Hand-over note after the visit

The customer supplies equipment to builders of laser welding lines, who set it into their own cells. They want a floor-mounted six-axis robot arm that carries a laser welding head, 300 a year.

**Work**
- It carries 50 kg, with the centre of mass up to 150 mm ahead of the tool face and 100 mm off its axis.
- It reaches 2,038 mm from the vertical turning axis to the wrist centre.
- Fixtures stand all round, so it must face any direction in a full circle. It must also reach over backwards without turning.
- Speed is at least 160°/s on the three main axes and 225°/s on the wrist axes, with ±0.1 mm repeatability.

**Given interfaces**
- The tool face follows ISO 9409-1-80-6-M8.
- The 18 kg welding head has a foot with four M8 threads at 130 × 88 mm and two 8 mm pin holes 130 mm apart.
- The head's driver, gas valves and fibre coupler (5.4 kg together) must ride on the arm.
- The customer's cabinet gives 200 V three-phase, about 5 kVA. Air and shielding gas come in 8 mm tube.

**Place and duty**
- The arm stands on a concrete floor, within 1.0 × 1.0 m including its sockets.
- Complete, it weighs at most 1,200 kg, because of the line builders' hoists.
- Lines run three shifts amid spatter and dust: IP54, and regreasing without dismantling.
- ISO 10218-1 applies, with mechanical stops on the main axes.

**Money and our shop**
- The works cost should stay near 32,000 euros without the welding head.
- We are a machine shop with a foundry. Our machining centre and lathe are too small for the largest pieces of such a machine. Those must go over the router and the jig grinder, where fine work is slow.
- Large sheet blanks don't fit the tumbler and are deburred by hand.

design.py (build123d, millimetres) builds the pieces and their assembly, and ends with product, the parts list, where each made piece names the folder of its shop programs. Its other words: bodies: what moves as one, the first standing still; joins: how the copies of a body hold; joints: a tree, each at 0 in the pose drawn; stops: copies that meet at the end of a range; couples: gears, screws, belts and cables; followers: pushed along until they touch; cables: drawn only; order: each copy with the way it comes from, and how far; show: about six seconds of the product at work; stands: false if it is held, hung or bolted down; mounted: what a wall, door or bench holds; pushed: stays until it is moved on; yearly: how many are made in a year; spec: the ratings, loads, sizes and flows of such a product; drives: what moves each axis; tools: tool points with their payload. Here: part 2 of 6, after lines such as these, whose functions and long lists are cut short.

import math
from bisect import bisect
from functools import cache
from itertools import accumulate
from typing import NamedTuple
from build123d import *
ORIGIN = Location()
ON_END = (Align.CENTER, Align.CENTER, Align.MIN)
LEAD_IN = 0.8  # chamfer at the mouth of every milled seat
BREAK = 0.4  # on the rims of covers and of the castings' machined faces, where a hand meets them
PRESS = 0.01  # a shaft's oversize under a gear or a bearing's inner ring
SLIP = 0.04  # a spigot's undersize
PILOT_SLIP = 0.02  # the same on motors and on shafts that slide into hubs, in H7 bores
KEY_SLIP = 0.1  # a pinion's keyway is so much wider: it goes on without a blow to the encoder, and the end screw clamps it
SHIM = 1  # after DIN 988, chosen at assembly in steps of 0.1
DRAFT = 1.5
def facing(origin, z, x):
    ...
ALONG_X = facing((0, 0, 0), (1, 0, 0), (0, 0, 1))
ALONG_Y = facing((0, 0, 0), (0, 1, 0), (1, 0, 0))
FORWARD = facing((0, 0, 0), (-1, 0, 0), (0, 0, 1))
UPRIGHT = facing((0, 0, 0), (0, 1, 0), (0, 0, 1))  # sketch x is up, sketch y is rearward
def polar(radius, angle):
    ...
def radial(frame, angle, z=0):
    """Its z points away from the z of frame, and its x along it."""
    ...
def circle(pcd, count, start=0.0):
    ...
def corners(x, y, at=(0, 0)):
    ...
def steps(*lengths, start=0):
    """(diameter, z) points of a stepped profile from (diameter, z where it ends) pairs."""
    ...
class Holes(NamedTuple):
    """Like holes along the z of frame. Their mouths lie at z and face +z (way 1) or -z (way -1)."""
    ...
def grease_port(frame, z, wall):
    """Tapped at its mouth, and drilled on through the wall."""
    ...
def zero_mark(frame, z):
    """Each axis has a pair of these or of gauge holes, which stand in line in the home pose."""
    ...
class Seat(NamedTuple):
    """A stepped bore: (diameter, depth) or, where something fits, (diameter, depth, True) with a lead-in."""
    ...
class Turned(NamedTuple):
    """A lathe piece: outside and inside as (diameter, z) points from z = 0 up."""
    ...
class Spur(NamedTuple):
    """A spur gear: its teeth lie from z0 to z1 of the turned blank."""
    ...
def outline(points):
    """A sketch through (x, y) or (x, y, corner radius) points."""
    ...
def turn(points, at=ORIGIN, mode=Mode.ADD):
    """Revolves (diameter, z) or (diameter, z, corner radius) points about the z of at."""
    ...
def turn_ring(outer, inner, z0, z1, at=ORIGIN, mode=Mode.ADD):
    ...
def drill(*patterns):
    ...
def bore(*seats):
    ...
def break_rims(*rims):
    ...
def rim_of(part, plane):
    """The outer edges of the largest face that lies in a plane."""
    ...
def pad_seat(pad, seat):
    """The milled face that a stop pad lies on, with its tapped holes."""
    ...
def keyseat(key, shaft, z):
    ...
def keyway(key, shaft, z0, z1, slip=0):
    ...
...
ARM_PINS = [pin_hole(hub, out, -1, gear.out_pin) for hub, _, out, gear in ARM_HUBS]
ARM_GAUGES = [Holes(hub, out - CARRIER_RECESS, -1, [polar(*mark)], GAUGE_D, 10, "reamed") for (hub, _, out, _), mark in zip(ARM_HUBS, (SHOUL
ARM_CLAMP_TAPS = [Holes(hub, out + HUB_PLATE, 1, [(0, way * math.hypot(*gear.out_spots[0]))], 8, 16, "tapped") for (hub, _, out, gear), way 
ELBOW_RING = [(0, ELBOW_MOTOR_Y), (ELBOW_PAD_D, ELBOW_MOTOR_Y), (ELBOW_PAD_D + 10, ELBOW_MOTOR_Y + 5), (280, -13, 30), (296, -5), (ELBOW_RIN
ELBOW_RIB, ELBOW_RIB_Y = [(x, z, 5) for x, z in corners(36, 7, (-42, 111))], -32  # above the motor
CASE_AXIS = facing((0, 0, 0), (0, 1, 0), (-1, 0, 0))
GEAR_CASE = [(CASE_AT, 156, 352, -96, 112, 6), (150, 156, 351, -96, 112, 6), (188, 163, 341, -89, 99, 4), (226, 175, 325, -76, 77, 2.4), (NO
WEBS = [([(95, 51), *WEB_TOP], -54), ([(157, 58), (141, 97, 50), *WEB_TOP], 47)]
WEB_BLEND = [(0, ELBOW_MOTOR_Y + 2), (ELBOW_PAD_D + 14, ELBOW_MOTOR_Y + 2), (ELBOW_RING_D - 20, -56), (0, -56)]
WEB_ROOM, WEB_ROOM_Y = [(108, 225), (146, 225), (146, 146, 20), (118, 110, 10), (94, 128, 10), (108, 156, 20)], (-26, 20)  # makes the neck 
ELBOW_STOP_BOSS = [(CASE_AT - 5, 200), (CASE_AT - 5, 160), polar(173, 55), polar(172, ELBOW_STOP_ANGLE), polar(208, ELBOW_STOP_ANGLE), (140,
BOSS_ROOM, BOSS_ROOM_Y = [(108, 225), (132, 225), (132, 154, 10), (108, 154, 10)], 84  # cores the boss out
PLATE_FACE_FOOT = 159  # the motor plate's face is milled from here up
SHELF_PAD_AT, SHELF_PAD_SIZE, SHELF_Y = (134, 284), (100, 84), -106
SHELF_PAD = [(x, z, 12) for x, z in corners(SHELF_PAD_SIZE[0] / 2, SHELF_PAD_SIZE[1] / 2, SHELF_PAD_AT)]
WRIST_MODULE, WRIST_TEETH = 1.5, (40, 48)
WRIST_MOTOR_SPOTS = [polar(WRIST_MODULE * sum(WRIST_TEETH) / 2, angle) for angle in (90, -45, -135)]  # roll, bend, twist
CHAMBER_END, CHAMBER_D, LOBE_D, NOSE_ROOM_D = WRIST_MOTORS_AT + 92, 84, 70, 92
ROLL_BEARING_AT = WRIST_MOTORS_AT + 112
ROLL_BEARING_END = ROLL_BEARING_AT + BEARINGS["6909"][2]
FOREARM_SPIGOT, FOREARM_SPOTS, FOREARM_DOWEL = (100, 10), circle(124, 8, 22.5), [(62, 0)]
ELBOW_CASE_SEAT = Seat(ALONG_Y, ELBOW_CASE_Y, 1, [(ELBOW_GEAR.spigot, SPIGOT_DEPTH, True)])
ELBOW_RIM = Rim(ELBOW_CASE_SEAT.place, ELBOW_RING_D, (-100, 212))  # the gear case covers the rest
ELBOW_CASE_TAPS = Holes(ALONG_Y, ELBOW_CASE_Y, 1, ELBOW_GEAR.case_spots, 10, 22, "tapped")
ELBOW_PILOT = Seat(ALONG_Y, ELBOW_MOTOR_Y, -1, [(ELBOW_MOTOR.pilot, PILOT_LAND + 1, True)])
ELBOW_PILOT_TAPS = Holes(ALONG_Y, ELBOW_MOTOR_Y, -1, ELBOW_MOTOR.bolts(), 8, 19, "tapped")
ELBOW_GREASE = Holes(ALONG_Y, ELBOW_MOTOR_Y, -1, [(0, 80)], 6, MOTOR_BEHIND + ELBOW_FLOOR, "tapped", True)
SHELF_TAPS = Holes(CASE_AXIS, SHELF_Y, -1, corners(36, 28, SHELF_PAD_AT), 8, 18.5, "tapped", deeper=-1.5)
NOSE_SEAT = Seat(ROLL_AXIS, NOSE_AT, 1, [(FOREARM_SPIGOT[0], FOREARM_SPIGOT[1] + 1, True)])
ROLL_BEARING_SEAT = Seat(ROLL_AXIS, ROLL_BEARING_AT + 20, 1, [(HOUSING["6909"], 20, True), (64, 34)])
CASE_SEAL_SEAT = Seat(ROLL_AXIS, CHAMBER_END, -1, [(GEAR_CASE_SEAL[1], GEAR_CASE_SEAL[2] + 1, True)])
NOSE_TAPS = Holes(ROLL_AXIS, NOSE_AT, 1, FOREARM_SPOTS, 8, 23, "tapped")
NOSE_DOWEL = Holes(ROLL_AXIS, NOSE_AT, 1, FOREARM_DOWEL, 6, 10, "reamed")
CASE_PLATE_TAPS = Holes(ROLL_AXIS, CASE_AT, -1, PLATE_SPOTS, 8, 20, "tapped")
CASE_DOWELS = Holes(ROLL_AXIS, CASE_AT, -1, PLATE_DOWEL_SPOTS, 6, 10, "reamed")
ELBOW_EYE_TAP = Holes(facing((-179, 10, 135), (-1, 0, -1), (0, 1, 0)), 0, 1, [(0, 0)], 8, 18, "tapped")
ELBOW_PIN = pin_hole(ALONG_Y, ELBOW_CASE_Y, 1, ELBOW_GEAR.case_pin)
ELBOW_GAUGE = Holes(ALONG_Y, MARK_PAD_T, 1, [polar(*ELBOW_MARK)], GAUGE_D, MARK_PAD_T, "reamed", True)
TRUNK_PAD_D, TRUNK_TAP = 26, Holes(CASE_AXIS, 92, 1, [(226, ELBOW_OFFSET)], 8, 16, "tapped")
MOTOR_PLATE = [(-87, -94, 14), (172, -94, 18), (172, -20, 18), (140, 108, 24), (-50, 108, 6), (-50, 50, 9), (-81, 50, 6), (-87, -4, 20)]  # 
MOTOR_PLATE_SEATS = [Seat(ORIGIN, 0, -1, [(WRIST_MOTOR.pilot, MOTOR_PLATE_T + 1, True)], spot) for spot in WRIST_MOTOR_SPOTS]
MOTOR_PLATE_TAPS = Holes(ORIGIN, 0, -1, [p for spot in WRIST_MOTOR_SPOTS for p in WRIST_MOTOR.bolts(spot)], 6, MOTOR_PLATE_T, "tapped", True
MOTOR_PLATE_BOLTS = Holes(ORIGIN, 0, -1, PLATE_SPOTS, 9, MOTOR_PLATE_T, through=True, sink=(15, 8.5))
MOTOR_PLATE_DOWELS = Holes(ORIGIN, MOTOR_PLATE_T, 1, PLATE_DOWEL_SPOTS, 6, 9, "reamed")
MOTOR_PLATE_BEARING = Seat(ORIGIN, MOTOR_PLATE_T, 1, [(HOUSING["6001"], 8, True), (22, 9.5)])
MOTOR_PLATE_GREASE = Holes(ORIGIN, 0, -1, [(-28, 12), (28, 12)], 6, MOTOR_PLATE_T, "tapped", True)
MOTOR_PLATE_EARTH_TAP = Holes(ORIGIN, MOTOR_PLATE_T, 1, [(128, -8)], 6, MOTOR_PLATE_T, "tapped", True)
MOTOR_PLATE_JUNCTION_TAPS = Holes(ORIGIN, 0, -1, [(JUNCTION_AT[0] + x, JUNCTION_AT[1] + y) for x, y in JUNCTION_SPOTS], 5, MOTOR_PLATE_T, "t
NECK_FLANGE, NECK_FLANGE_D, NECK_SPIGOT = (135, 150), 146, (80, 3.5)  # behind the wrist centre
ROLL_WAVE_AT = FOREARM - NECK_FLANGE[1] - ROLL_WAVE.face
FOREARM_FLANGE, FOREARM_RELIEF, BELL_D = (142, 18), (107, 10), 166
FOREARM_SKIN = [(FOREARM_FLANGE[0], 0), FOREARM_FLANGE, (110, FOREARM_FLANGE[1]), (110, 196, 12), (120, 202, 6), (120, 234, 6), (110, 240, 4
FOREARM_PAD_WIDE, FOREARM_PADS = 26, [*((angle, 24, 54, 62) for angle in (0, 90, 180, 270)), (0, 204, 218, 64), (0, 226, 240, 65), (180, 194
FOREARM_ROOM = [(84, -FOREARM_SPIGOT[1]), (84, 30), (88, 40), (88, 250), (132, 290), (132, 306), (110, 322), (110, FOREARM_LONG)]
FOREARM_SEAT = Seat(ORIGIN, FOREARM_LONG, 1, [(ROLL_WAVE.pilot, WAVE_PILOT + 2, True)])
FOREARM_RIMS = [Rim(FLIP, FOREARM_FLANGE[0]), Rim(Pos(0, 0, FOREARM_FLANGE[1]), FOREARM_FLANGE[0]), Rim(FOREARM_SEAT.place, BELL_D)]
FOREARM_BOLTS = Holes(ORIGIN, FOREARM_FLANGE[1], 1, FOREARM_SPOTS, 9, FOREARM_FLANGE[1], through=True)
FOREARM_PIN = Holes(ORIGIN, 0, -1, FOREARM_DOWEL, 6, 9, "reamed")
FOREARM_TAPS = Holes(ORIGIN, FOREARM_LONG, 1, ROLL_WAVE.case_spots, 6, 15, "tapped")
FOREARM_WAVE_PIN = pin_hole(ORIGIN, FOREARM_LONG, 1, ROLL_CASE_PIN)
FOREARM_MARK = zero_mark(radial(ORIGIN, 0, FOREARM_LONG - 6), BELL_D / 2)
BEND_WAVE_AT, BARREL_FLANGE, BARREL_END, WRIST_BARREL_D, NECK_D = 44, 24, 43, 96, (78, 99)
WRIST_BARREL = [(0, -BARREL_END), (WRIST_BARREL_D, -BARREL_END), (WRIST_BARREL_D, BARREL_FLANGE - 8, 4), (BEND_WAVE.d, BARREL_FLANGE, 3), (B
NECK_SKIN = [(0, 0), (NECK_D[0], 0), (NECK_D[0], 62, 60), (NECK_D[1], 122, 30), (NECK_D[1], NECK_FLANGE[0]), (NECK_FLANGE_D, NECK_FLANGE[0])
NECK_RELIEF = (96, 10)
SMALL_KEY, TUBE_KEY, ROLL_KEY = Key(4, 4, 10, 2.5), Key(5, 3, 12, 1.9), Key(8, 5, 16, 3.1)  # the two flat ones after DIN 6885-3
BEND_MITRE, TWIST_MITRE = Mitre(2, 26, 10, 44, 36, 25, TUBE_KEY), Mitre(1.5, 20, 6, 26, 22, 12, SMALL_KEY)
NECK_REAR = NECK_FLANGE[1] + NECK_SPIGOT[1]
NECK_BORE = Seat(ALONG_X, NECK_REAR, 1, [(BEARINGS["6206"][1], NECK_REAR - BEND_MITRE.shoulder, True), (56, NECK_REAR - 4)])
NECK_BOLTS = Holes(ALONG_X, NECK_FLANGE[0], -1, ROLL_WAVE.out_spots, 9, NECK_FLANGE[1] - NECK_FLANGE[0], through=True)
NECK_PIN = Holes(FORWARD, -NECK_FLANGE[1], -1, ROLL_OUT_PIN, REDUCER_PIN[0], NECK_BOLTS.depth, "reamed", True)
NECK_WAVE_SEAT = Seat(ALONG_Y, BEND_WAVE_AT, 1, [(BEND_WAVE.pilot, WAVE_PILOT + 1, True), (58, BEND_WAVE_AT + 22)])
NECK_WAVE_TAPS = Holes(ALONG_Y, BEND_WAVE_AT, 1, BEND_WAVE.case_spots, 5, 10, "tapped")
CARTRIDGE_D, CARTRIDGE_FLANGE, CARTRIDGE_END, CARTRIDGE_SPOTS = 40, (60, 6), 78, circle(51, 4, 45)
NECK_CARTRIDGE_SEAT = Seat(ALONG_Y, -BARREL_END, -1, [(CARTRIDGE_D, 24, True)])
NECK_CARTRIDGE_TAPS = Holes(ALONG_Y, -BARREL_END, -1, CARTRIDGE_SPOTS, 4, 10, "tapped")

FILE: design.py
TIP_BEARING_AT, CAP_T = 31, 4  # ahead of the wrist centre
NECK_TIP_SEAT = Seat(FORWARD, WRIST_BARREL_D / 2, 1, [(32, 3.5), (HOUSING["6000"], WRIST_BARREL_D / 2 - TIP_BEARING_AT, True), (22, 24)])
NECK_INLET = grease_port(ORIGIN, WRIST_BARREL_D / 2, 20)
NECK_MARKS = [zero_mark(radial(ALONG_X, 0, sum(NECK_FLANGE) / 2), NECK_FLANGE_D / 2), zero_mark(Pos(0, 7 - BARREL_END, 0), WRIST_BARREL_D / 2)]

TRANSFER_TEETH = 58
CROSS_AT, TWIST_WAVE_AT = WRIST_MODULE * TRANSFER_TEETH, 138  # ahead of the wrist centre
SIDE = facing((0, 0, 0), (0, -1, 0), (-1, 0, 0))  # z runs out through the gear cover, x to the flange
CHEEK_INSIDE, CHEEK_FLOOR, CHEEK_RIM, GEAR_COVER_T = 55, CARTRIDGE_END, CARTRIDGE_END + 19, 8
NOSE_END = TWIST_WAVE_AT + TWIST_WAVE.length
WRIST_NOSE = [(0, 63), (30, 65, 10), (68, 77, 30), (116, 110, 40), (138, 140, 30), (138, NOSE_END), (0, NOSE_END)]
GEAR_CHEEK = [(-56, 0, 200), (-54, -55, 24), (CROSS_AT + 54, -55, 24), (CROSS_AT + 56, 0, 200), (CROSS_AT + 54, 55, 24), (-54, 55, 24)]
CHEEK_DRAFT = [(-60, 0), (60, 0), (60, CHEEK_INSIDE + 0.5), (0, CHEEK_INSIDE - 0.8), (-60, CHEEK_INSIDE + 0.5)]
CROSS_BOSS = [(0, 4), (48, 4), (72, 24, 10), (72, CHEEK_INSIDE + 6), (0, CHEEK_INSIDE + 6)]
BRIDGE_FACE = BEND_WAVE_AT + BEND_WAVE.face - OUTPUT_RECESS
BRIDGE_AXIS = facing((0, 0, 0), (0, 0, 1), (0, 1, 0))
BRIDGE = [(4, 76, 150, -18, 18, 3), (42, 67, 156, -35, 35, 4.5), (BRIDGE_FACE, 67, 136, -35, 35, 4.5)]
GUSSET = [(-CHEEK_INSIDE - 8, 92, 139, -50, 50, 4), (-20, 96, 150, -42, 42, 3)]
BRIDGE_SPOTS, BRIDGE_DOWEL_SPOTS = corners(20, 20, (-101, 0)), [(-78, 0), (-124, 0)]
GEAR_COVER_SPOTS = [*corners(CROSS_AT / 2 + 41, 41, (CROSS_AT / 2, 0)), (CROSS_AT / 2, 44), (CROSS_AT / 2, -44)]
TRANSFER_ROOM = (WRIST_MODULE * (TRANSFER_TEETH + 2) + 4, CHEEK_RIM - CHEEK_FLOOR)
SUPPORT_SEAL_AT, MITRE_ROOM_END = CHEEK_INSIDE + 3, CROSS_AT - 7  # a rim shields the seal from spatter
BODY_SUPPORT_SEAT = Seat(SIDE, CHEEK_RIM, 1, [TRANSFER_ROOM, (HOUSING["6908"], TRANSFER_ROOM[1] + 12, True), (HUB_SEAL[1], CHEEK_RIM - SUPPORT_SEAL_AT, True), (44, CHEEK_RIM - CHEEK_INSIDE + 2)])
BODY_CARTRIDGE_SEAT = Seat(SIDE, CHEEK_RIM, 1, [TRANSFER_ROOM, (CARTRIDGE_FLANGE[0] + 1, CHEEK_RIM - BARREL_END), (CARTRIDGE_D, CHEEK_RIM - 10, True)], (CROSS_AT, 0))
BODY_CARTRIDGE_TAPS = Holes(SIDE, BARREL_END, 1, [(CROSS_AT + x, y) for x, y in CARTRIDGE_SPOTS], 4, 10, "tapped")
BODY_COVER_TAPS = Holes(SIDE, CHEEK_RIM, 1, GEAR_COVER_SPOTS, 5, 12, "tapped")
BODY_WAVE_SEAT = Seat(FORWARD, NOSE_END, 1, [(TWIST_WAVE.d + 0.5, TWIST_WAVE.length), (TWIST_WAVE.pilot, TWIST_WAVE.length + WAVE_PILOT + 1, True), (58, TWIST_WAVE.length + WAVE_PILOT + 5), (38, NOSE_END - MITRE_ROOM_END)])
BODY_WAVE_TAPS = Holes(FORWARD, TWIST_WAVE_AT, 1, TWIST_WAVE.case_spots, 5, 10, "tapped")
BODY_BRIDGE_TAPS = Holes(ALONG_Y, BRIDGE_FACE, 1, BRIDGE_SPOTS, 10, 23, "tapped")
BODY_BRIDGE_DOWELS = Holes(ALONG_Y, BRIDGE_FACE, 1, BRIDGE_DOWEL_SPOTS, 8, 14, "reamed")
BODY_INLET = grease_port(radial(FORWARD, 35, 98) * Pos(0, 0, 49.3) * Rot(0, -36, 0), 0, 40)  # square to the nose's cone
BODY_OUTLET = Holes(radial(FORWARD, 180, TWIST_WAVE_AT + WAVE_PORT_Z), WRIST_NOSE[-2][0] / 2, 1, [(0, 0)], 9, 7, through=True)  # over the twist reducer's plug
BODY_MARKS = [zero_mark(Pos(0, -CHEEK_INSIDE - 7, 0), GEAR_CHEEK[-1][1]), zero_mark(radial(FORWARD, 180, NOSE_END - 6), WRIST_NOSE[-2][0] / 2)]

CHEEK_T, CHEEK_R, CHEEK_BREAK = 20, 64, 2
CHEEK = [(-136, -35, 14), (-14, -CHEEK_R - 5, 100), (CHEEK_R, -CHEEK_R + 14, 48), (CHEEK_R, CHEEK_R - 14, 48), (-14, CHEEK_R + 5, 100), (-136, 35, 14)]
CHEEK_SEAT = Seat(ORIGIN, 0, -1, [(BEND_WAVE.output, OUTPUT_RECESS, True)])
CHEEK_BOLTS = Holes(ORIGIN, CHEEK_T, 1, BEND_WAVE.out_spots, 9, CHEEK_T, through=True, sink=(17, 10))
BRIDGE_BOLTS = Holes(ORIGIN, CHEEK_T, 1, BRIDGE_SPOTS, 11, CHEEK_T, through=True, sink=(21, 12))
CHEEK_DOWELS = Holes(ORIGIN, 0, -1, BRIDGE_DOWEL_SPOTS, 8, 11, "reamed")
GEAR_COVER_BOLTS = Holes(ORIGIN, GEAR_COVER_T, 1, GEAR_COVER_SPOTS, 5.5, GEAR_COVER_T, through=True, sink=(10, 5))
GEAR_COVER_GREASE = Holes(ORIGIN, GEAR_COVER_T, 1, [(CROSS_AT / 2, 0), (CROSS_AT + 30, 0)], 6, GEAR_COVER_T, "tapped", True)

# Tool flange after ISO 9409-1-80-6-M8.
TOOL_D, TOOL_BORE, TOOL_SPOTS, TOOL_DOWEL = 100, (50, 6), circle(80, 6, 30), [(40, 0)]
TOOL_T = WRIST - TWIST_WAVE_AT - TWIST_WAVE.face + OUTPUT_RECESS
TOOL_FLANGE = Turned(steps((TOOL_D, TOOL_T)), steps((TWIST_WAVE.output, OUTPUT_RECESS), (20, TOOL_T - TOOL_BORE[1]), (TOOL_BORE[0], TOOL_T)))
TOOL_BOLTS = Holes(ORIGIN, TOOL_T, 1, TWIST_WAVE.out_spots, 6.6, TOOL_T - OUTPUT_RECESS, through=True, sink=(11, 7))
TOOL_TAPS = Holes(ORIGIN, TOOL_T, 1, TOOL_SPOTS, 8, TOOL_T, "tapped", True)
TOOL_PIN = Holes(ORIGIN, TOOL_T, 1, TOOL_DOWEL, 8, 8, "reamed")
TOOL_MARK = zero_mark(radial(ORIGIN, 180, TOOL_T / 2), TOOL_D / 2)
ADAPTER_T, ADAPTER_SPIGOT, ADAPTER = 18, 5, [(x, y, 12) for x, y in corners(78, 56)]
ADAPTER_BOLTS = Holes(ORIGIN, ADAPTER_T, 1, TOOL_SPOTS, 9, ADAPTER_T, through=True, sink=(15, 9))
ADAPTER_PIN = Holes(ORIGIN, 0, -1, TOOL_DOWEL, 8, 9, "reamed")
ADAPTER_HEAD_BOLTS = Holes(ORIGIN, 0, -1, corners(65, 44), 9, ADAPTER_T, through=True)
ADAPTER_HEAD_PINS = Holes(ORIGIN, ADAPTER_T, 1, [(65, 0), (-65, 0)], 8, 12, "reamed")



def spur(module, teeth, z0, z1, hubs, inside, bore_d, key, key_slip=0):
    """hubs: the blank's outside, with None for the diameter over the teeth."""
    return Spur(module, teeth, z0, z1, Turned(steps(*[(d or module * (teeth + 2), z) for d, z in hubs]), steps(*inside)), bore_d, key, key_slip)


SWING_PINION_LONG = SWING_MOTOR_Z - MOTOR_SHOULDER - CENTRE_GEAR_Z[0] + 1
WASHER_RECESS_D, WASHER_SEAT_AT = 44, SWING_PINION_LONG - 2  # the end washer is let in, clear of the cast floor under it
SWING_PINION = spur(SWING_MODULE, SWING_TEETH[0], SWING_PINION_LONG - 26, SWING_PINION_LONG, [(50, SWING_PINION_LONG - 26), (None, SWING_PINION_LONG)], [(SWING_MOTOR.shaft, WASHER_SEAT_AT), (WASHER_RECESS_D, SWING_PINION_LONG)], SWING_MOTOR.shaft, MAIN_KEY, KEY_SLIP)
ROLL_PINION, BEND_PINION, TWIST_PINION = (
    spur(WRIST_MODULE, WRIST_TEETH[0], z - 14, z, [(34, z - 14), (None, z), *([(34, long)] if long > z else [])], [(WRIST_MOTOR.shaft, long)], WRIST_MOTOR.shaft, PINION_KEY, KEY_SLIP)
    for z, long in ((73, 73), (50, 50), (25, 37))
)
ROLL_GEAR_AT, BEND_GEAR_AT, TWIST_GEAR_AT = WRIST_MOTORS_AT + 56, WRIST_MOTORS_AT + 42, CASE_AT
# From the rear, the roll gear holds a seal, a circlip, the bend tube's bearing and the snap ring on its own tube.
REAR_BEARING_AT, ROLL_SEAT_AT, ROLL_GEAR_LONG = ROLL_GEAR_AT + 11, ROLL_GEAR_AT + 30, ROLL_BEARING_AT - ROLL_GEAR_AT
REAR_BEARING_END = REAR_BEARING_AT + BEARINGS["6006"][2]
ROLL_GEAR = spur(
    WRIST_MODULE, WRIST_TEETH[1], 9, 21, [(65, 9), (None, 21), (65, 33), (GEAR_CASE_SEAL[0], ROLL_GEAR_LONG)],
    [(HOUSING["6006"], REAR_BEARING_END - ROLL_GEAR_AT), (51, ROLL_SEAT_AT - ROLL_GEAR_AT), (45 - 2 * PRESS, ROLL_GEAR_LONG)], 45, ROLL_KEY,
)
BEND_GEAR = spur(WRIST_MODULE, WRIST_TEETH[1], 0, 12, [(None, 12), (HUB_SEAL[0], REAR_BEARING_AT - BEND_GEAR_AT)], [(30, REAR_BEARING_AT - BEND_GEAR_AT)], 30, TUBE_KEY)
TWIST_GEAR = spur(WRIST_MODULE, WRIST_TEETH[1], 1, 13, [(17, 1), (None, 13), (26, 20)], [(12, 20)], 12, SMALL_KEY)
TRANSFER_GEAR = spur(WRIST_MODULE, TRANSFER_TEETH, 4, 16, [(17, 4), (None, 16)], [(12, 16)], 12, SMALL_KEY)
LARGE_WASHER, SMALL_WASHER = (42, 9, 6), (28, 6.6, 4)

# Drive shafts: where each starts along the forearm, its profile, and its keys (key, seat diameter, z).
# The mitre gears sit on short spindles, which the neck's own bearings locate; the long shafts float in keyed couplings on these.
# The roll tube is located by its rear bearing, and its front end floats on its key in the wave generator.
ROLL_TUBE_AT, BEND_TUBE_AT, TWIST_SHAFT_AT = ROLL_SEAT_AT - 4, BEND_GEAR_AT - 4, CASE_AT - 8
BEND_COUPLING_AT, TWIST_COUPLING_AT, TWIST_SPINDLE_AT, BEND_SPINDLE_AT, END_FLOAT = 629, 650, 667, 684, 1.5
FRONT_BEARING_AT, SPACER_WIDE = FOREARM - BEND_MITRE.shoulder - BEARINGS["6206"][2], 24
SPACER_AT = FRONT_BEARING_AT - SPACER_WIDE
BACK_BEARING_AT, TIP_AT = SPACER_AT - BEARINGS["6206"][2], FOREARM + TIP_BEARING_AT
ROLL_TUBE_LONG, BEND_TUBE_LONG, TWIST_SHAFT_LONG = ROLL_WAVE_AT + 20 - ROLL_TUBE_AT, TWIST_COUPLING_AT - 2 - BEND_TUBE_AT, TWIST_SPINDLE_AT - END_FLOAT - TWIST_SHAFT_AT
ROLL_TUBE = Turned(steps((45 + PRESS, ROLL_BEARING_END - ROLL_TUBE_AT), (50, ROLL_WAVE_AT - WAVE_PILOT - END_FLOAT - ROLL_TUBE_AT), (45 - PILOT_SLIP, ROLL_TUBE_LONG)), steps((35, ROLL_TUBE_LONG)))
ROLL_TUBE_KEYS = [(ROLL_KEY, 45, 17), (ROLL_KEY, 45, ROLL_TUBE_LONG - 11)]
TWIST_SEAL_AT, SPINDLE_SEAL_AT = BEND_TUBE_AT + 1, BEND_SPINDLE_AT + 7
BEND_TUBE = Turned(
    steps((30 + PRESS, REAR_BEARING_END - BEND_TUBE_AT), (32, BEND_TUBE_LONG - 22), (30 - PILOT_SLIP, BEND_TUBE_LONG)),
    steps((TWIST_SEAL[1], TWIST_SEAL_AT + TWIST_SEAL[2] - BEND_TUBE_AT), (18, BEND_TUBE_LONG)),
)
BEND_TUBE_KEYS = [(TUBE_KEY, 30, 15), (TUBE_KEY, 30, BEND_TUBE_LONG - 9)]
TWIST_SHAFT = Turned(steps((12 + PRESS, 28), (TWIST_SEAL[0], TWIST_SHAFT_LONG - 18), (12 - PILOT_SLIP, TWIST_SHAFT_LONG)))  # turns at 3,000 rpm, and would whirl at 5,000
TWIST_SHAFT_KEYS = [(SMALL_KEY, 12, 18), (SMALL_KEY, 12, TWIST_SHAFT_LONG - 8)]


def counted_from(start, *lengths, first=None):
    return steps(*[(d, end - start) for d, end in lengths], start=(first or start) - start)


BEND_SPINDLE_END, TWIST_SEAT_AT = FOREARM - 27, FOREARM - TWIST_MITRE.shoulder
BEND_SPINDLE = Turned(
    counted_from(BEND_SPINDLE_AT, (30 + PRESS, SPACER_AT), (35, FRONT_BEARING_AT), (30 + PRESS, FOREARM - BEND_MITRE.shoulder), (25 + PRESS, BEND_SPINDLE_END)),
    steps((HOUSING["6802"], 5), (TWIST_SEAL[1], SPINDLE_SEAL_AT + TWIST_SEAL[2] - BEND_SPINDLE_AT), (18, BEND_SPINDLE_END - BEND_SPINDLE_AT)),
)
BEND_SPINDLE_KEYS = [(TUBE_KEY, 30, 16), (TUBE_KEY, 25, BEND_SPINDLE.length - 8.5)]
TWIST_SPINDLE = Turned([
    *counted_from(TWIST_SPINDLE_AT, (12 + PRESS, BEND_SPINDLE_AT - 1), (15 - PRESS, BEND_SPINDLE_AT + 5.5)),
    *counted_from(TWIST_SPINDLE_AT, (TWIST_SEAL[0], TWIST_SEAT_AT), (12 + PRESS, TWIST_SEAT_AT + 17), first=BEND_SPINDLE_AT + 6),
    *counted_from(TWIST_SPINDLE_AT, (11.8, TIP_AT), (10 + PRESS, TIP_AT + 11), first=TWIST_SEAT_AT + 18),
])
TWIST_SPINDLE_KEYS = [(SMALL_KEY, 12, 8), (SMALL_KEY, 12, TWIST_SEAT_AT + 9 - TWIST_SPINDLE_AT)]
BEND_COUPLING = Turned(*(steps((d, BACK_BEARING_AT - BEND_COUPLING_AT)) for d in (NECK_SEAL[0], 30)))
TWIST_COUPLING = Turned(*(steps((d, BEND_SPINDLE_AT - 1 - TWIST_COUPLING_AT)) for d in (21, 12)))
BEARING_SPACER = Turned(*(steps((d, SPACER_WIDE)) for d in (61.8, 56)))
BEND_SHIM, TWIST_SHIM, BEARING_SHIM = (35, 25.1, SHIM), (18, 12.1, SHIM), (61.9, 50, SHIM)
# Circlips (outside, bore, thickness) and their grooves (diameter, start, end): DIN 471 for shafts of 30, 12 and 10, DIN 472 for bores of 68, 62, 55 and 26; snap ring SW for a shaft of 45.
BEND_CIRCLIP, BEND_GROOVE, CROSS_CIRCLIP, CROSS_GROOVE = (36, 28.6, 1.5), (28.6, 2.4, 4), (17, 11.5, 1), (11.5, 81, 82.1)
TIP_CIRCLIP, TIP_GROOVE = (14, 9.6, 1), (9.6, TWIST_SPINDLE.length - 3, TWIST_SPINDLE.length - 1.9)
NECK_CIRCLIP, NECK_GROOVE = (65, 55, 2), (65, BACK_BEARING_AT - SHIM - FOREARM - 2.15, BACK_BEARING_AT - SHIM - FOREARM)
CAP_CIRCLIP, CAP_GROOVE = (27.2, 22, 1.2), (27.2, TIP_BEARING_AT + 8, TIP_BEARING_AT + 9.3)
NOSE_CIRCLIP, NOSE_GROOVE = (71, 60, 2.5), (71, ROLL_BEARING_END, ROLL_BEARING_END + 2.65)
GEAR_CIRCLIP, GEAR_GROOVE = (58, 48, 2), (58, REAR_BEARING_AT - ROLL_GEAR_AT - 2.15, REAR_BEARING_AT - ROLL_GEAR_AT)
ROLL_SNAP_RING, ROLL_GROOVE = (48.4, 43.8, 1.5), (43.8, *BEND_GROOVE[1:])
NECK_SEAL_AT = BACK_BEARING_AT - 12
CROSS_SHAFT_AT, CARTRIDGE_AT, OUTER_BEARING_AT = 11, TWIST_MITRE.shoulder, CARTRIDGE_END - 10  # from the axis that they cross
CROSS_SHAFT = Turned(steps((12 + PRESS, CARTRIDGE_AT + 8 - CROSS_SHAFT_AT), (15, OUTER_BEARING_AT - CROSS_SHAFT_AT), (12 + PRESS, 84)))
CROSS_SHAFT_KEYS = [(SMALL_KEY, 12, 8), (SMALL_KEY, 12, 73)]
CARTRIDGE_SEAT = BARREL_END - CARTRIDGE_AT
CARTRIDGE = Turned(
    steps((CARTRIDGE_D - 0.02, CARTRIDGE_SEAT), (CARTRIDGE_FLANGE[0], CARTRIDGE_SEAT + CARTRIDGE_FLANGE[1]), (CARTRIDGE_D + PRESS, CARTRIDGE_END - CARTRIDGE_AT)),
    steps((HOUSING["6001"], 8), (24, OUTER_BEARING_AT - CARTRIDGE_AT), (HOUSING["6001"], CARTRIDGE_END - CARTRIDGE_AT)),
)
CARTRIDGE_BOLTS = Holes(ORIGIN, CARTRIDGE_SEAT + CARTRIDGE_FLANGE[1], 1, CARTRIDGE_SPOTS, 4.5, CARTRIDGE_FLANGE[1], through=True)
SLEEVE_AT = BASE_TOP + CARRIER_TAIL - SLEEVE_FLANGE[1]
SLEEVE = Turned(steps(SLEEVE_FLANGE, (SLEEVE_D - 0.06, SLEEVE_TOP - SLEEVE_AT)), steps((SLEEVE_BORE, SLEEVE_TOP - SLEEVE_AT)))
SLEEVE_RINGS = (18, 339 - SLEEVE_AT)
SLEEVE_BOLTS = Holes(ORIGIN, 0, -1, circle(96, 4, SWING_MOTOR_ANGLE + 15), 5.5, SLEEVE_FLANGE[1], through=True)

# ---------------------------------------------------------------- harness

# Each line's place in its bundle, and its diameter
ARM_LINES = {"power": (0, -11, 18), "signal": (-5, 10, 14), "air": (14, 0, 8), "gas": (10, 11, 8), "earth": (-15, -1, 5)}
ARM_BUNDLE_Y = 10  # in the sleeve
SLEEVE_LINES = {name: (y, ARM_BUNDLE_Y - x, d) for name, (x, y, d) in ARM_LINES.items()} | {"swing": (16, -14, 15), "swing encoder": (24, 2, 7), "shoulder": (-13, -15, 18), "shoulder encoder": (1, -25, 7)}
TRUNK_LINES = {"power": (2, 0, 18), "signal": (-16, 0, 14), "earth": (18, 0, 5)}
DRESS_LINES = {"fibre": (-3, 2, 24), "lead": (16, -10, 14), "return": (-21, -3, 9), "flow": (-14, -16, 9), "gas": (-19, 11, 8), "air": (-9, 20, 8)}
MAST_LINES = {name: (y, -x, d) for name, (x, y, d) in DRESS_LINES.items() if name not in ("gas", "air")}
BASE_CLAMP, ARM_CLAMP, TRUNK_CLAMP, MAST_CLAMP = (68, 68, LOOP_HIGH - BASE_CLAMP_TAP.depth), (48, 48, 42), (54, 26, 15), (54, 60, 34)  # width, height, height of the centre
TIE_D, TIE_LOOP = 3, 55
PLUG_DEEP, PLUG_CAP = 18, 6  # of the grommet in the sleeve

# The mast leans from the motor plate over the box, and carries the lines to the laser head. It passes the shoulder motor when the elbow folds back
MAST_SIDE, MAST_LONG, MAST_LEAN, MAST_FOOT = 25, 340, 19, (112, -42)
MAST_ON_PLATE = Pos(*MAST_FOOT, MOTOR_PLATE_T + MAST_SIDE / 2) * Rot(0, 0, -MAST_LEAN)
MAST_BOLTS = Holes(ORIGIN, MAST_SIDE / 2, 1, [(12, 0), (50, 0)], 9, MAST_SIDE, through=True)
MAST_TAP = Holes(ALONG_X, MAST_LONG, 1, [(0, 0)], 8, 16, "tapped")
MOTOR_PLATE_MAST_TAPS = Holes(MAST_ON_PLATE, -MAST_SIDE / 2, 1, MAST_BOLTS.spots, 8, MOTOR_PLATE_T, "tapped", True)

# ---------------------------------------------------------------- elbow box and laser head

SHELF_T, SHELF_R, SHELF_X, SHELF_FOOT, SHELF_LEG, SHELF_LIP = 5, 8, (-214, 112), 208, 288, 38
BOX_T, BOX_R, BOX_X, BOX_DEEP, BOX_HIGH, LID_FLANGE, LID_GAP = 2, 2, (-212, 138), 135, 290, 24, 0.3  # top
FOAM_T, FOAM_SQUEEZED, FOAM_WIDE, LIP_GAP = 5, 3.5, 12, 5  # the lid's gasket
BOX_BACK = SHELF_Y - SHELF_T
BOX_FOOT = SHELF_FOOT + SHELF_T + SHELF_R
BOX_FRONT, BOX_ROOF = BOX_BACK - BOX_DEEP, BOX_FOOT + BOX_HIGH
LID_Y = BOX_FRONT - FOAM_SQUEEZED - BOX_T
LID_X, LID_Z = (BOX_X[0] - BOX_T - LID_GAP, BOX_X[1] + BOX_T + LID_GAP), (BOX_FOOT - 4, BOX_ROOF + BOX_T + LID_GAP)
LIP_Y = LID_Y - LIP_GAP
SHELF_BOLTS = Holes(CASE_AXIS, BOX_BACK - BOX_T, -1, SHELF_TAPS.spots, 9, BOX_T + SHELF_T, through=True)
CLINCH_HOLE = 5.4  # for a self-clinching nut M4
# The box stands on two feet on the shelf, and is screwed through them and to the top of the shelf's leg
LARGE_CLINCH_HOLE, STAY_X, STAY_Z = 8.75, (-194, 96), SHELF_FOOT + SHELF_LEG - 12  # for a self-clinching nut M6
BOX_FOOT_SIZE, BOX_FOOT_Y = (20, 120, SHELF_R), BOX_BACK - SHELF_R - 62
BOX_FOOT_HOLES = Holes(ORIGIN, SHELF_R, 1, [(0, -48), (0, 48)], 6.6, SHELF_R, through=True)
FOOT_BOLTS = Holes(ORIGIN, SHELF_FOOT, -1, [(x, BOX_FOOT_Y + y) for x in STAY_X for _, y in BOX_FOOT_HOLES.spots], 6.6, SHELF_T, through=True)
STAY_BOLTS = Holes(CASE_AXIS, SHELF_Y, 1, [(-x, STAY_Z) for x in STAY_X], 6.6, SHELF_T, through=True)
LARGE_NUTS = [holes._replace(z=z, d=LARGE_CLINCH_HOLE, depth=BOX_T) for holes, z in ((FOOT_BOLTS, BOX_FOOT), (STAY_BOLTS, BOX_BACK))]
LIP_NUTS = Holes(CASE_AXIS, LIP_Y - SHELF_T, -1, [(170, 234), (-57, 234)], CLINCH_HOLE, SHELF_T, through=True)  # their screws press the lid's foot on the gasket
LID_SPOTS = [(BOX_FOOT + z, BOX_FRONT + 10) for z in (40, BOX_HIGH - 40)]
LID_HOLES = [Holes(FORWARD, -x, way, LID_SPOTS, 4.5, BOX_T, through=True) for x, way in zip(LID_X, (1, -1))]
WALL_NUTS = [Holes(FORWARD, -x, way, LID_SPOTS, CLINCH_HOLE, BOX_T, through=True) for x, way in zip(BOX_X, (1, -1))]
BOX_MIDDLE, GLAND_HOLE = BOX_BACK - BOX_DEEP / 2, 32.5
USER_LEAD, HEAD_LEAD, VALVE_CONDUIT = 11, DRESS_LINES["lead"][2], 20  # each has a split grommet that grips it
BOX_GLAND_HOLES = [
    Holes(FORWARD, -BOX_X[1], -1, [(BOX_FOOT + z, BOX_BACK - 62) for z in (124, 180)], GLAND_HOLE, BOX_T, through=True),
    Holes(ORIGIN, BOX_ROOF, 1, [(48, BOX_BACK - 26), (-164, BOX_BACK - 62)], GLAND_HOLE, BOX_T, through=True),
]
VALVES_AT, VALVES_SIZE, VALVES_SPOTS = (BOX_FOOT + 190, BOX_MIDDLE + 4), (190, 96, 34), corners(86, 38)
VALVE_NUTS = Holes(FORWARD, -BOX_X[0], 1, corners(*VALVES_SPOTS[0], VALVES_AT), CLINCH_HOLE, BOX_T, through=True)
FITTING = (14, 10)  # push-in fitting for a hose: diameter and length
VALVE_INLETS = [facing((x, VALVES_SIZE[1] / 2 - 6, 20), (0, 1, 0), (1, 0, 0)) for x in (-58, -26)]  # air, gas
VALVE_OUTLETS = [facing((VALVES_SIZE[0] / 2 - 18, y, 20), (1, 0, 0), (0, 1, 0)) for y in (24, 6)]
SERVICE_AT, SERVICE_SIZE, SERVICE_SPOTS = (2, BOX_BACK - 80), (220, 60, 40), corners(117, 20)
FIBRE_PORT, WATER_PORTS, PORT_HIGH = (72, 0), [(100, 10), (100, -14)], 14
SERVICE_NUTS = Holes(ORIGIN, BOX_ROOF, 1, corners(*SERVICE_SPOTS[0], SERVICE_AT), CLINCH_HOLE, BOX_T, through=True)
DRIVER_AT, DRIVER_SIZE, DRIVER_SPOTS = (58, 377), (250, 110, 80), corners(133, 50)
DRIVER_ON_BOX = CASE_AXIS * Pos(*DRIVER_AT, BOX_BACK - BOX_T)
DRIVER_NUTS = Holes(CASE_AXIS, BOX_BACK - BOX_T, -1, corners(*DRIVER_SPOTS[0], DRIVER_AT), CLINCH_HOLE, BOX_T, through=True)

BOX_NUTS = [DRIVER_NUTS, VALVE_NUTS, *WALL_NUTS, SERVICE_NUTS]
SHELF_RELIEFS = Holes(CASE_AXIS, SHELF_Y, 1, DRIVER_NUTS.spots, 12, SHELF_T, through=True)  # over the driver's nuts
ROOF_GAP, WALL_GAP = BOX_ROOF - BOX_T - DRIVER_AT[1] - DRIVER_SIZE[1] / 2, BOX_X[1] - BOX_T + DRIVER_AT[0] - DRIVER_SIZE[0] / 2  # from the driver to the box
DRIVER_PLUG = (23, 40)  # thread and length
DRIVER_SOCKETS = [DRIVER_ON_BOX.inverse() * place for holes, gap in zip(BOX_GLAND_HOLES, (WALL_GAP, ROOF_GAP)) for place in holes.places(-BOX_T - gap)]

OPTIC_TILT, SCANNER, BEAM_AT, NOZZLE_TIP = 33, (176, 130, 216), -30, 176
OPTIC = Pos(-70, 0, 132 - ADAPTER_T) * Rot(0, 90 - OPTIC_TILT, 0)  # on the adapter; z runs up the fibre, and the beam leaves along -x
COLLIMATOR_LONG, CAMERA_X = 340, 84
MANIFOLD_AT, MANIFOLD_SIZE = (CAMERA_X + 39, 0, 334), (18, 64, 80)  # on the camera; the four hoses plug into it
HEAD_PORTS = {name: facing((MANIFOLD_SIZE[0] / 2, y, z), (1, 0, 0), (0, 0, 1)) for name, y, z in (("flow", -14, -26), ("return", 14, -6), ("gas", -10, 28), ("air", 10, 28))}
HEAD_FEEDS = {name: facing((0, way * MANIFOLD_SIZE[1] / 2, z), (0, way, 0), (0, 0, 1)) for name, way, z in (("flow", 1, 20), ("return", 1, -20), ("gas", -1, 8), ("air", -1, -12))}
CROSS_JET, CROSS_JET_AT = (30, 44, 18), (44, 0, 12)  # on the nozzle; it blows across the cover glass
GAS_PORT = facing((24, 0, 52), (1, 0, 0), (0, 0, 1))

# ================================================================ castings


@cache
def base_skin():
    with BuildPart() as skin:
        extrude(outline(FOOT), FOOT_T, taper=2)
        fillet(skin.edges().group_by(Axis.Z)[-1], 3)
        extrude(outline(CONNECTOR_BOX), BOX_TOP, taper=DRAFT)
        turn([(0, BASE_TOP - 1), (BARREL_D + 16, BASE_TOP - 1), (BARREL_D + 20, BOX_TOP + 1), (0, BOX_TOP + 1)], mode=Mode.SUBTRACT)
        turn(BARREL)
        extrude(outline(CONNECTOR_FRAME), FRAME_TOP, taper=DRAFT)
        for spot in FRAME_RIB_SPOTS:
            extrude(Pos(0, 0, BOX_TOP - 1) * outline([(x, y, 4) for x, y in corners(FRAME_RIB[0] / 2, FRAME_RIB[1] / 2, spot)]), FRAME_RIB_TOP - BOX_TOP + 1, taper=2 * DRAFT)
        extrude(GUIDE_AT * outline(GUIDE), BOX_TOP - GUIDE_AT.position.Z, taper=-2 * DRAFT)
        split(bisect_by=Plane.YZ.offset(BOX_REAR), keep=Keep.BOTTOM)
    return skin.part


@cache
def base_room():
    with BuildPart() as room:
        turn(BASE_ROOM)
        extrude(Location(Plane.XZ) * outline(TUNNEL), TUNNEL_WIDE / 2, both=True)
    return room.part


def make_base():
    with BuildPart() as base:
        add(base_skin())
        add(base_room(), mode=Mode.SUBTRACT)
        chamfer(rim_of(base, Plane(PANEL_AXIS)), BREAK)
        break_rims(BASE_RIM)
        bore(BASE_SEAT)
        drill(BASE_TAPS, BASE_BOLTS, BASE_DOWELS, BASE_PANEL_TAPS, BASE_EARTH_TAP, BASE_CLAMP_TAP, BASE_PIN, BASE_MARK, BASE_GUIDE_TAPS)
    return base.part


def hub_room(hub, case_y, floor_z, gear, motor):
    """The grease room behind a cycloidal reducer: 5 mm clear of the case's tail, and open to the motor's pilot."""
    land, floor, gutter, top = (case_y + z for z in (PILOT_LAND - MOTOR_BEHIND, floor_z, HUB_GUTTER, 1 - SPIGOT_DEPTH))
    turn([(0, land), (motor.pilot + 6, land), (motor.pilot + 8, floor), (gear.ring - 24, floor), (gear.ring - 10, gutter), (gear.spigot - 3, gutter, 3), (gear.spigot - 1, top), (0, top)], hub)


def mark_pad(hub, radius, angle):
    half = MARK_PAD_D / 2
    extrude(hub * Rot(0, 0, angle) * outline([(radius - 24, -half), (radius + 10, -half, 6), (radius + 10, half, 6), (radius - 24, half)]), MARK_PAD_T, taper=2)


@cache
def head_skin():
    with BuildPart() as skin:
        add(body(BRACKET, UPRIGHT))
        turn([(0, SHOULDER_CASE_Y - 4), (SHOULDER_FACE_D, SHOULDER_CASE_Y - 4), (SHOULDER_FACE_D + 8, 150), (0, 150)], SHOULDER_HUB, Mode.SUBTRACT)
        extrude(SHOULDER_STOPS[1][0] * Pos(0, 0, STOP_EAR_Y[1] - 1) * outline(STOP_ROOM), SHOULDER_STOP_Y, mode=Mode.SUBTRACT)
        turn(SHOULDER_RING, SHOULDER_HUB)
        turn(RECESS, SHOULDER_HUB, Mode.SUBTRACT)
        top, foot = (Vector(*end) for end in CHANNEL)
        long = (foot - top).length
        turn([(0, -CHANNEL_D / 2), (CHANNEL_D, -CHANNEL_D / 2, CHANNEL_D / 2 - 1), (CHANNEL_D, long + CHANNEL_D / 2, CHANNEL_D / 2 - 1), (0, long + CHANNEL_D / 2)], facing(top, foot - top, Vector(0, -1, 0).cross(foot - top).cross(foot - top)), Mode.SUBTRACT)
        turn(DISC)
        extrude(Pos(0, 0, MOTOR_PAD_FOOT) * outline(MOTOR_PAD), SWING_MOTOR_Z - MOTOR_PAD_FOOT)
        for stop, way in SHOULDER_STOPS:
            for shape, y in (*((STOP_EAR, y) for y in STOP_EAR_Y), (STOP_BOSS, SHOULDER_STOP_Y + SHOULDER_PAD.wide / 2)):
                extrude(stop * outline([(x, -way * away, *corner) for x, away, *corner in shape]), y, taper=2)
        mark_pad(SHOULDER_HUB, *SHOULDER_MARK)
        extrude(Location(Plane.XZ) * outline(SWING_LUG), STOP_LUG[0] / 2, both=True, taper=2)
    return skin.part


@cache
def bracket_room():
    with BuildPart() as room:
        add(body(BRACKET_ROOM, UPRIGHT, count=8))
        turn([(0, -100), (SHOULDER_FACE_D + 6, -100), (SHOULDER_FACE_D + 6, 0), (SHOULDER_FACE_D + 44, 14), (SHOULDER_FACE_D + 46, 150), (0, 150)], SHOULDER_HUB, Mode.SUBTRACT)
        turn([(0, 40), (BRACKET_WINDOW_D, 40), (BRACKET_WINDOW_D, 150), (0, 150)], Pos(BRACKET_WINDOW_AT[0], 0, BRACKET_WINDOW_AT[1]) * ALONG_Y)
    return room.part


@cache
def swing_room():
    with BuildPart() as room:
        turn([(0, DISC_FOOT), (GEAR_ROOM_D, DISC_FOOT), (GEAR_ROOM_D - 2, GEAR_ROOM_TOP, 3), (0, GEAR_ROOM_TOP)])
        turn(PINION_ROOM, Pos(*SWING_MOTOR_AT))
        with BuildSketch(Plane.XY.offset(DISC_FOOT)):
            SlotCenterPoint(polar(120, SWING_MOTOR_ANGLE), SWING_MOTOR_AT, 26)
        extrude(amount=PINION_ROOM[0][1] + 4 - DISC_FOOT)
    return room.part


@cache
def skirt_room():
    with BuildPart() as room:
        turn(SKIRT_ROOM)
        turn_ring(PINION_ROOM[1][0] + 24, 0, DISC_FOOT + 6, SWING_MOTOR_Z, Pos(*SWING_MOTOR_AT), Mode.SUBTRACT)
    return room.part


@cache
def shoulder_room():
    with BuildPart() as room:
        hub_room(SHOULDER_HUB, SHOULDER_CASE_Y, SHOULDER_FLOOR, SHOULDER_GEAR, SHOULDER_MOTOR)
    return room.part


def make_turning_head():
    with BuildPart() as head:
        add(head_skin())
        for room in (bracket_room(), swing_room(), skirt_room(), shoulder_room()):
            add(room, mode=Mode.SUBTRACT)
        chamfer(rim_of(head, Plane.XY.offset(SWING_MOTOR_Z)), BREAK)
        break_rims(DISC_RIM, SHOULDER_RIM)
        bore(HEAD_RECESS, HEAD_CENTRE, HEAD_MOTOR_SEAT, HEAD_CASE_SEAT, HEAD_PILOT)
        drill(HEAD_TAPS, HEAD_MOTOR_TAPS, HEAD_CASE_TAPS, HEAD_PILOT_TAPS, HEAD_GREASE, SHOULDER_GREASE, HEAD_EYE_TAPS, HEAD_CLAMP_TAPS, *HEAD_PINS, HEAD_GAUGE, HEAD_MARK)
        for seat in SHOULDER_PAD_SEATS:
            pad_seat(SHOULDER_PAD, seat)
    return head.part


def arm_boss(hub, spot, near, d):
    grown = 2 * (ARM_PARTING - near) * math.tan(math.radians(DRAFT))
    turn([(0, near), (d, near), (d + grown, ARM_PARTING), (d + grown - 2, ARM_PARTING + 14, 8), (0, ARM_PARTING + 14)], hub * Pos(*spot))


@cache
def lower_arm_skin():
    with BuildPart() as skin:
        add(body(BEAM, UPRIGHT, ARM_PARTING, 30))
        for hub, d, out, _ in ARM_HUBS:
            near = out - CARRIER_RECESS
            turn([(0, near), (d - 16, near), (d - 4, near + 6), (d, ARM_PARTING), (d - 4, ARM_OUTER - 4), (d - 12, ARM_OUTER), (0, ARM_OUTER)], hub)
        for hub, lug, tip, root in ARM_STOP_LUGS:
            extrude(hub * Pos(0, 0, root) * outline(lug), tip - root, taper=DRAFT)
            extrude(hub * Pos(0, 0, root) * outline(lug), ARM_PARTING - root, taper=-DRAFT)
        for gauge in ARM_GAUGES:
            arm_boss(gauge.frame, gauge.spots[0], gauge.z, MARK_PAD_D)
        for boss in ARM_BOSSES:
            arm_boss(*boss)
        extrude(Pos(0, ARM_PARTING, GATE_PAD_TOP) * outline([(x, y, 8) for x, y in corners(GATE_PAD[0] / 2, GATE_PAD[1] / 2)]), -10)
    return skin.part


@cache
def lower_arm_room():
    with BuildPart() as room:
        add(body(BEAM_ROOM, UPRIGHT, ARM_PARTING, 20))
        for (hub, _, out, _), wide in zip(ARM_HUBS, HUB_BORES):
            turn([(0, out + HUB_PLATE), (wide - 8, out + HUB_PLATE, 5), (wide, ARM_OUTER), (0, ARM_OUTER)], hub)
        for z in CORE_HOLES:
            turn_ring(CORE_HOLE_D, 0, 90, ARM_PARTING - 10, Pos(0, 0, z) * ALONG_Y)
    return room.part


def make_lower_arm():
    with BuildPart() as arm:
        add(lower_arm_skin())
        add(lower_arm_room(), mode=Mode.SUBTRACT)
        bore(*ARM_SEATS)
        drill(*ARM_BOLTS, *ARM_COVER_TAPS, *ARM_DRAINS, *ARM_OUTLETS, ARM_EARTH_TAP, *ARM_PINS, *ARM_GAUGES, *ARM_CLAMP_TAPS)
        for seat in ELBOW_PAD_SEATS:
            pad_seat(ELBOW_PAD, seat)
    return arm.part


@cache
def elbow_skin():
    with BuildPart() as skin:
        for web, y in WEBS:
            extrude(CASE_AXIS * outline(web), y, taper=DRAFT)
        turn(WEB_BLEND, ALONG_Y, Mode.SUBTRACT)
        add(body(GEAR_CASE, CASE_AXIS, count=10))
        turn(ELBOW_RING, ALONG_Y)
        extrude(CASE_AXIS * Pos(0, 0, WEBS[1][1] - 8) * outline(ELBOW_STOP_BOSS), ELBOW_STOP_Y + ELBOW_PAD.wide / 2 - WEBS[1][1] + 8, taper=DRAFT)
        extrude(CASE_AXIS * outline(ELBOW_RIB), ELBOW_RIB_Y, taper=2 * DRAFT)
        mark_pad(ALONG_Y, *ELBOW_MARK)
        turn([(0, 60), (TRUNK_PAD_D + 4, 60), (TRUNK_PAD_D, TRUNK_TAP.z), (0, TRUNK_TAP.z)], CASE_AXIS * Pos(*TRUNK_TAP.spots[0]))
        extrude(CASE_AXIS * Pos(0, 0, -70) * outline(SHELF_PAD), SHELF_Y + 70, taper=3)
    return skin.part


@cache
def elbow_room():
    with BuildPart() as room:
        hub_room(ALONG_Y, ELBOW_CASE_Y, ELBOW_FLOOR, ELBOW_GEAR, ELBOW_MOTOR)
    return room.part


@cache
def gear_chamber():
    with BuildPart() as room:
        with BuildSketch() as lobes:
            Circle(CHAMBER_D / 2)
            with Locations(*WRIST_MOTOR_SPOTS):
                Circle(LOBE_D / 2)
            fillet(lobes.vertices().filter_by(lambda v: abs(math.hypot(v.X, v.Y) - CHAMBER_D / 2) < 0.01 and abs(v.Y) > 0.01), 8)
        extrude(ROLL_AXIS * Pos(0, 0, CASE_AT) * lobes.sketch, CHAMBER_END - CASE_AT)
        extrude(CASE_AXIS * Pos(0, 0, WEB_ROOM_Y[0]) * outline(WEB_ROOM), WEB_ROOM_Y[1] - WEB_ROOM_Y[0])
        extrude(CASE_AXIS * outline(BOSS_ROOM), BOSS_ROOM_Y)
        turn_ring(ROLL_BEARING_SEAT.bores[1][0] - 5, 0, CHAMBER_END - 1, NOSE_AT - 20, ROLL_AXIS)
        turn([(0, ROLL_BEARING_SEAT.z), (NOSE_ROOM_D, ROLL_BEARING_SEAT.z), (NOSE_ROOM_D + 4, NOSE_AT - 4), (0, NOSE_AT - 4)], ROLL_AXIS)
    return room.part


def make_elbow_housing():
    with BuildPart() as housing:
        add(elbow_skin())
        extrude(CASE_AXIS * outline([(x, z) for x, z in corners(3, 100, (CASE_AT - 3, PLATE_FACE_FOOT + 100))]), 120, both=True, mode=Mode.SUBTRACT)
        for room in (elbow_room(), gear_chamber()):
            add(room, mode=Mode.SUBTRACT)
        break_rims(ELBOW_RIM)
        bore(ELBOW_CASE_SEAT, ELBOW_PILOT, NOSE_SEAT, ROLL_BEARING_SEAT, CASE_SEAL_SEAT)
        turn_ring(NOSE_GROOVE[0], 0, *NOSE_GROOVE[1:], ROLL_AXIS, Mode.SUBTRACT)
        drill(ELBOW_CASE_TAPS, ELBOW_PILOT_TAPS, ELBOW_GREASE, SHELF_TAPS, NOSE_TAPS, NOSE_DOWEL, CASE_PLATE_TAPS, CASE_DOWELS, ELBOW_EYE_TAP, ELBOW_PIN, ELBOW_GAUGE, TRUNK_TAP)
    return housing.part


def ring_groove(d, z, at=ORIGIN):
    turn_ring(d + 2, d - 2 * GROOVE_DEEP, z - GROOVE_WIDE / 2, z + GROOVE_WIDE / 2, at, Mode.SUBTRACT)


def forearm_pads():
    """Each is drafted away from the parting, x = 0."""
    half, foot = FOREARM_PAD_WIDE / 2, FOREARM_SKIN[2][0] / 2 - 6
    with BuildPart() as pads:
        for angle, z0, z1, top in FOREARM_PADS:
            if angle % 180:
                extrude(Rot(0, 0, angle) * Location(Plane.XZ) * outline([(foot, z0), (top, z0, 2), (top, z1, 4), (foot, z1)]), half, both=True, taper=2 * DRAFT)
            else:
                extrude(radial(ORIGIN, angle) * Pos(0, 0, foot) * outline([(z, y, 4) for z, y in corners((z1 - z0) / 2, half, ((z0 + z1) / 2, 0))]), top - foot, taper=2 * DRAFT)
    return pads.part


def make_forearm():
    spigot, long = FOREARM_SPIGOT[0] - SLIP, FOREARM_SPIGOT[1]
    with BuildPart() as forearm:
        turn([(spigot - 2 * LEAD_IN, -long), (spigot, LEAD_IN - long), (spigot, 0), *FOREARM_SKIN, *FOREARM_ROOM[::-1]])
        add(forearm_pads())
        turn_ring(FOREARM_FLANGE[0], FOREARM_RELIEF[0], FOREARM_FLANGE[1], FOREARM_FLANGE[1] + FOREARM_RELIEF[1], mode=Mode.SUBTRACT)
        ring_groove(FOREARM_SPIGOT[0], -long / 2)
        break_rims(*FOREARM_RIMS)
        bore(FOREARM_SEAT)
        drill(FOREARM_BOLTS, FOREARM_PIN, FOREARM_TAPS, FOREARM_WAVE_PIN, FOREARM_MARK)
    return forearm.part


@cache
def neck_skin():
    with BuildPart() as skin:
        turn(NECK_SKIN, ALONG_X)
        turn(WRIST_BARREL, ALONG_Y)
    return skin.part

def make_wrist_neck():
    spigot = NECK_SPIGOT[0] - SLIP
    with BuildPart() as neck:
        add(neck_skin())
        turn([(0, NECK_FLANGE[1]), (spigot, NECK_FLANGE[1]), (spigot, NECK_REAR - LEAD_IN), (spigot - 2 * LEAD_IN, NECK_REAR), (0, NECK_REAR)], ALONG_X)
        turn_ring(NECK_FLANGE_D, NECK_RELIEF[0], NECK_FLANGE[0] - NECK_RELIEF[1], NECK_FLANGE[0], ALONG_X, Mode.SUBTRACT)
        bore(NECK_BORE, NECK_WAVE_SEAT, NECK_CARTRIDGE_SEAT, NECK_TIP_SEAT)
        for d, z0, z1 in (NECK_GROOVE, CAP_GROOVE):
            turn_ring(d, 0, z0, z1, FORWARD, Mode.SUBTRACT)
        drill(NECK_BOLTS, NECK_PIN, NECK_WAVE_TAPS, NECK_CARTRIDGE_TAPS, NECK_INLET, *NECK_MARKS)
    return neck.part


@cache
def wrist_body_skin():
    with BuildPart() as skin:
        extrude(SIDE * Pos(0, 0, CHEEK_INSIDE - 1) * outline(GEAR_CHEEK), CHEEK_RIM - CHEEK_INSIDE + 1)
        extrude(SIDE * Location(Plane.YZ) * outline(CHEEK_DRAFT), NOSE_END, both=True, mode=Mode.SUBTRACT)
        turn(WRIST_NOSE, FORWARD)
        add(body(BRIDGE, BRIDGE_AXIS, count=7))
        add(body(GUSSET, BRIDGE_AXIS, count=3))
        turn(CROSS_BOSS, SIDE * Pos(CROSS_AT, 0))
    return skin.part


def make_wrist_body():
    with BuildPart() as wrist:
        add(wrist_body_skin())
        bore(BODY_SUPPORT_SEAT, BODY_CARTRIDGE_SEAT, BODY_WAVE_SEAT)
        drill(BODY_CARTRIDGE_TAPS, BODY_COVER_TAPS, BODY_WAVE_TAPS, BODY_BRIDGE_TAPS, BODY_BRIDGE_DOWELS, BODY_INLET, BODY_OUTLET, *BODY_MARKS)
    return wrist.part


# ================================================================ milled plates


def make_motor_plate():
    with BuildPart() as plate:
        extrude(outline(MOTOR_PLATE), MOTOR_PLATE_T)
        bore(*MOTOR_PLATE_SEATS, MOTOR_PLATE_BEARING)
        drill(MOTOR_PLATE_TAPS, MOTOR_PLATE_BOLTS, MOTOR_PLATE_DOWELS, MOTOR_PLATE_GREASE, MOTOR_PLATE_JUNCTION_TAPS, MOTOR_PLATE_MAST_TAPS, MOTOR_PLATE_EARTH_TAP)
    return plate.part


def make_wrist_cheek():
    with BuildPart() as cheek:
        extrude(outline(CHEEK), CHEEK_T)
        chamfer(cheek.edges().group_by(Axis.Z)[-1], CHEEK_BREAK)
        bore(CHEEK_SEAT)
        drill(CHEEK_BOLTS, BRIDGE_BOLTS, CHEEK_DOWELS)
    return cheek.part


def make_gear_cover():
    with BuildPart() as cover:
        extrude(outline(GEAR_CHEEK), GEAR_COVER_T)
        chamfer(cover.edges().group_by(Axis.Z)[-1], CHEEK_BREAK)
        drill(GEAR_COVER_BOLTS, GEAR_COVER_GREASE)
    return cover.part


def make_head_adapter():
    spigot = TOOL_BORE[0] - SLIP
    with BuildPart() as adapter:
        extrude(outline(ADAPTER), ADAPTER_T)
        turn([(0, 0), (spigot, 0), (spigot, LEAD_IN - ADAPTER_SPIGOT), (spigot - 2 * LEAD_IN, -ADAPTER_SPIGOT), (0, -ADAPTER_SPIGOT)])
        drill(ADAPTER_BOLTS, ADAPTER_PIN, ADAPTER_HEAD_BOLTS, ADAPTER_HEAD_PINS)
    return adapter.part


GUIDE_SLOTS = [(STOP_FOOT[0] + 2 * STOP_PLAY, STOP_FOOT[1] + STOP_PLAY / 2), (STOP_PIN[0] + STOP_PLAY, GUIDE_T)]  # width, and depth from below
GUIDE_RUN = 2 * STOP_TRAVEL - STOP_PLAY


def make_stop_guide():
    with BuildPart() as guide:
        extrude(outline(GUIDE), GUIDE_T)
        for wide, deep in GUIDE_SLOTS:
            with BuildSketch():
                SlotCenterToCenter(GUIDE_RUN, wide, rotation=90)
            extrude(amount=deep, mode=Mode.SUBTRACT)
        drill(GUIDE_BOLTS)
    return guide.part


def make_box_foot():
    with BuildPart() as foot:
        Box(*BOX_FOOT_SIZE, align=ON_END)
        drill(BOX_FOOT_HOLES)
    return foot.part


def make_hose_mast():
    with BuildPart() as mast:
        Box(MAST_LONG, MAST_SIDE, MAST_SIDE, align=(Align.MIN, Align.CENTER, Align.CENTER))
        drill(MAST_BOLTS, MAST_TAP)
    return mast.part


# ================================================================ turned pieces and gears


def keyed_shaft(shaft, keys, *grooves):
    with BuildPart() as part:
        turn(shaft.section())
        for d, z0, z1 in grooves:
            turn_ring(2 * d, d, z0, z1, mode=Mode.SUBTRACT)
        for key in keys:
            keyseat(*key)
    return part.part


def make_roll_tube():
    return keyed_shaft(ROLL_TUBE, ROLL_TUBE_KEYS, ROLL_GROOVE)


def make_bend_tube():
    return keyed_shaft(BEND_TUBE, BEND_TUBE_KEYS, BEND_GROOVE)


def make_twist_shaft():
    return keyed_shaft(TWIST_SHAFT, TWIST_SHAFT_KEYS)


def make_bend_spindle():
    return keyed_shaft(BEND_SPINDLE, BEND_SPINDLE_KEYS)


def make_twist_spindle():
    return keyed_shaft(TWIST_SPINDLE, TWIST_SPINDLE_KEYS, TIP_GROOVE)


def coupling(sleeve, key):
    with BuildPart() as part:
        turn(sleeve.section())
        keyway(key, sleeve.inside[0][0], 0, sleeve.length)
    return part.part


def make_bend_coupling():
    return coupling(BEND_COUPLING, TUBE_KEY)
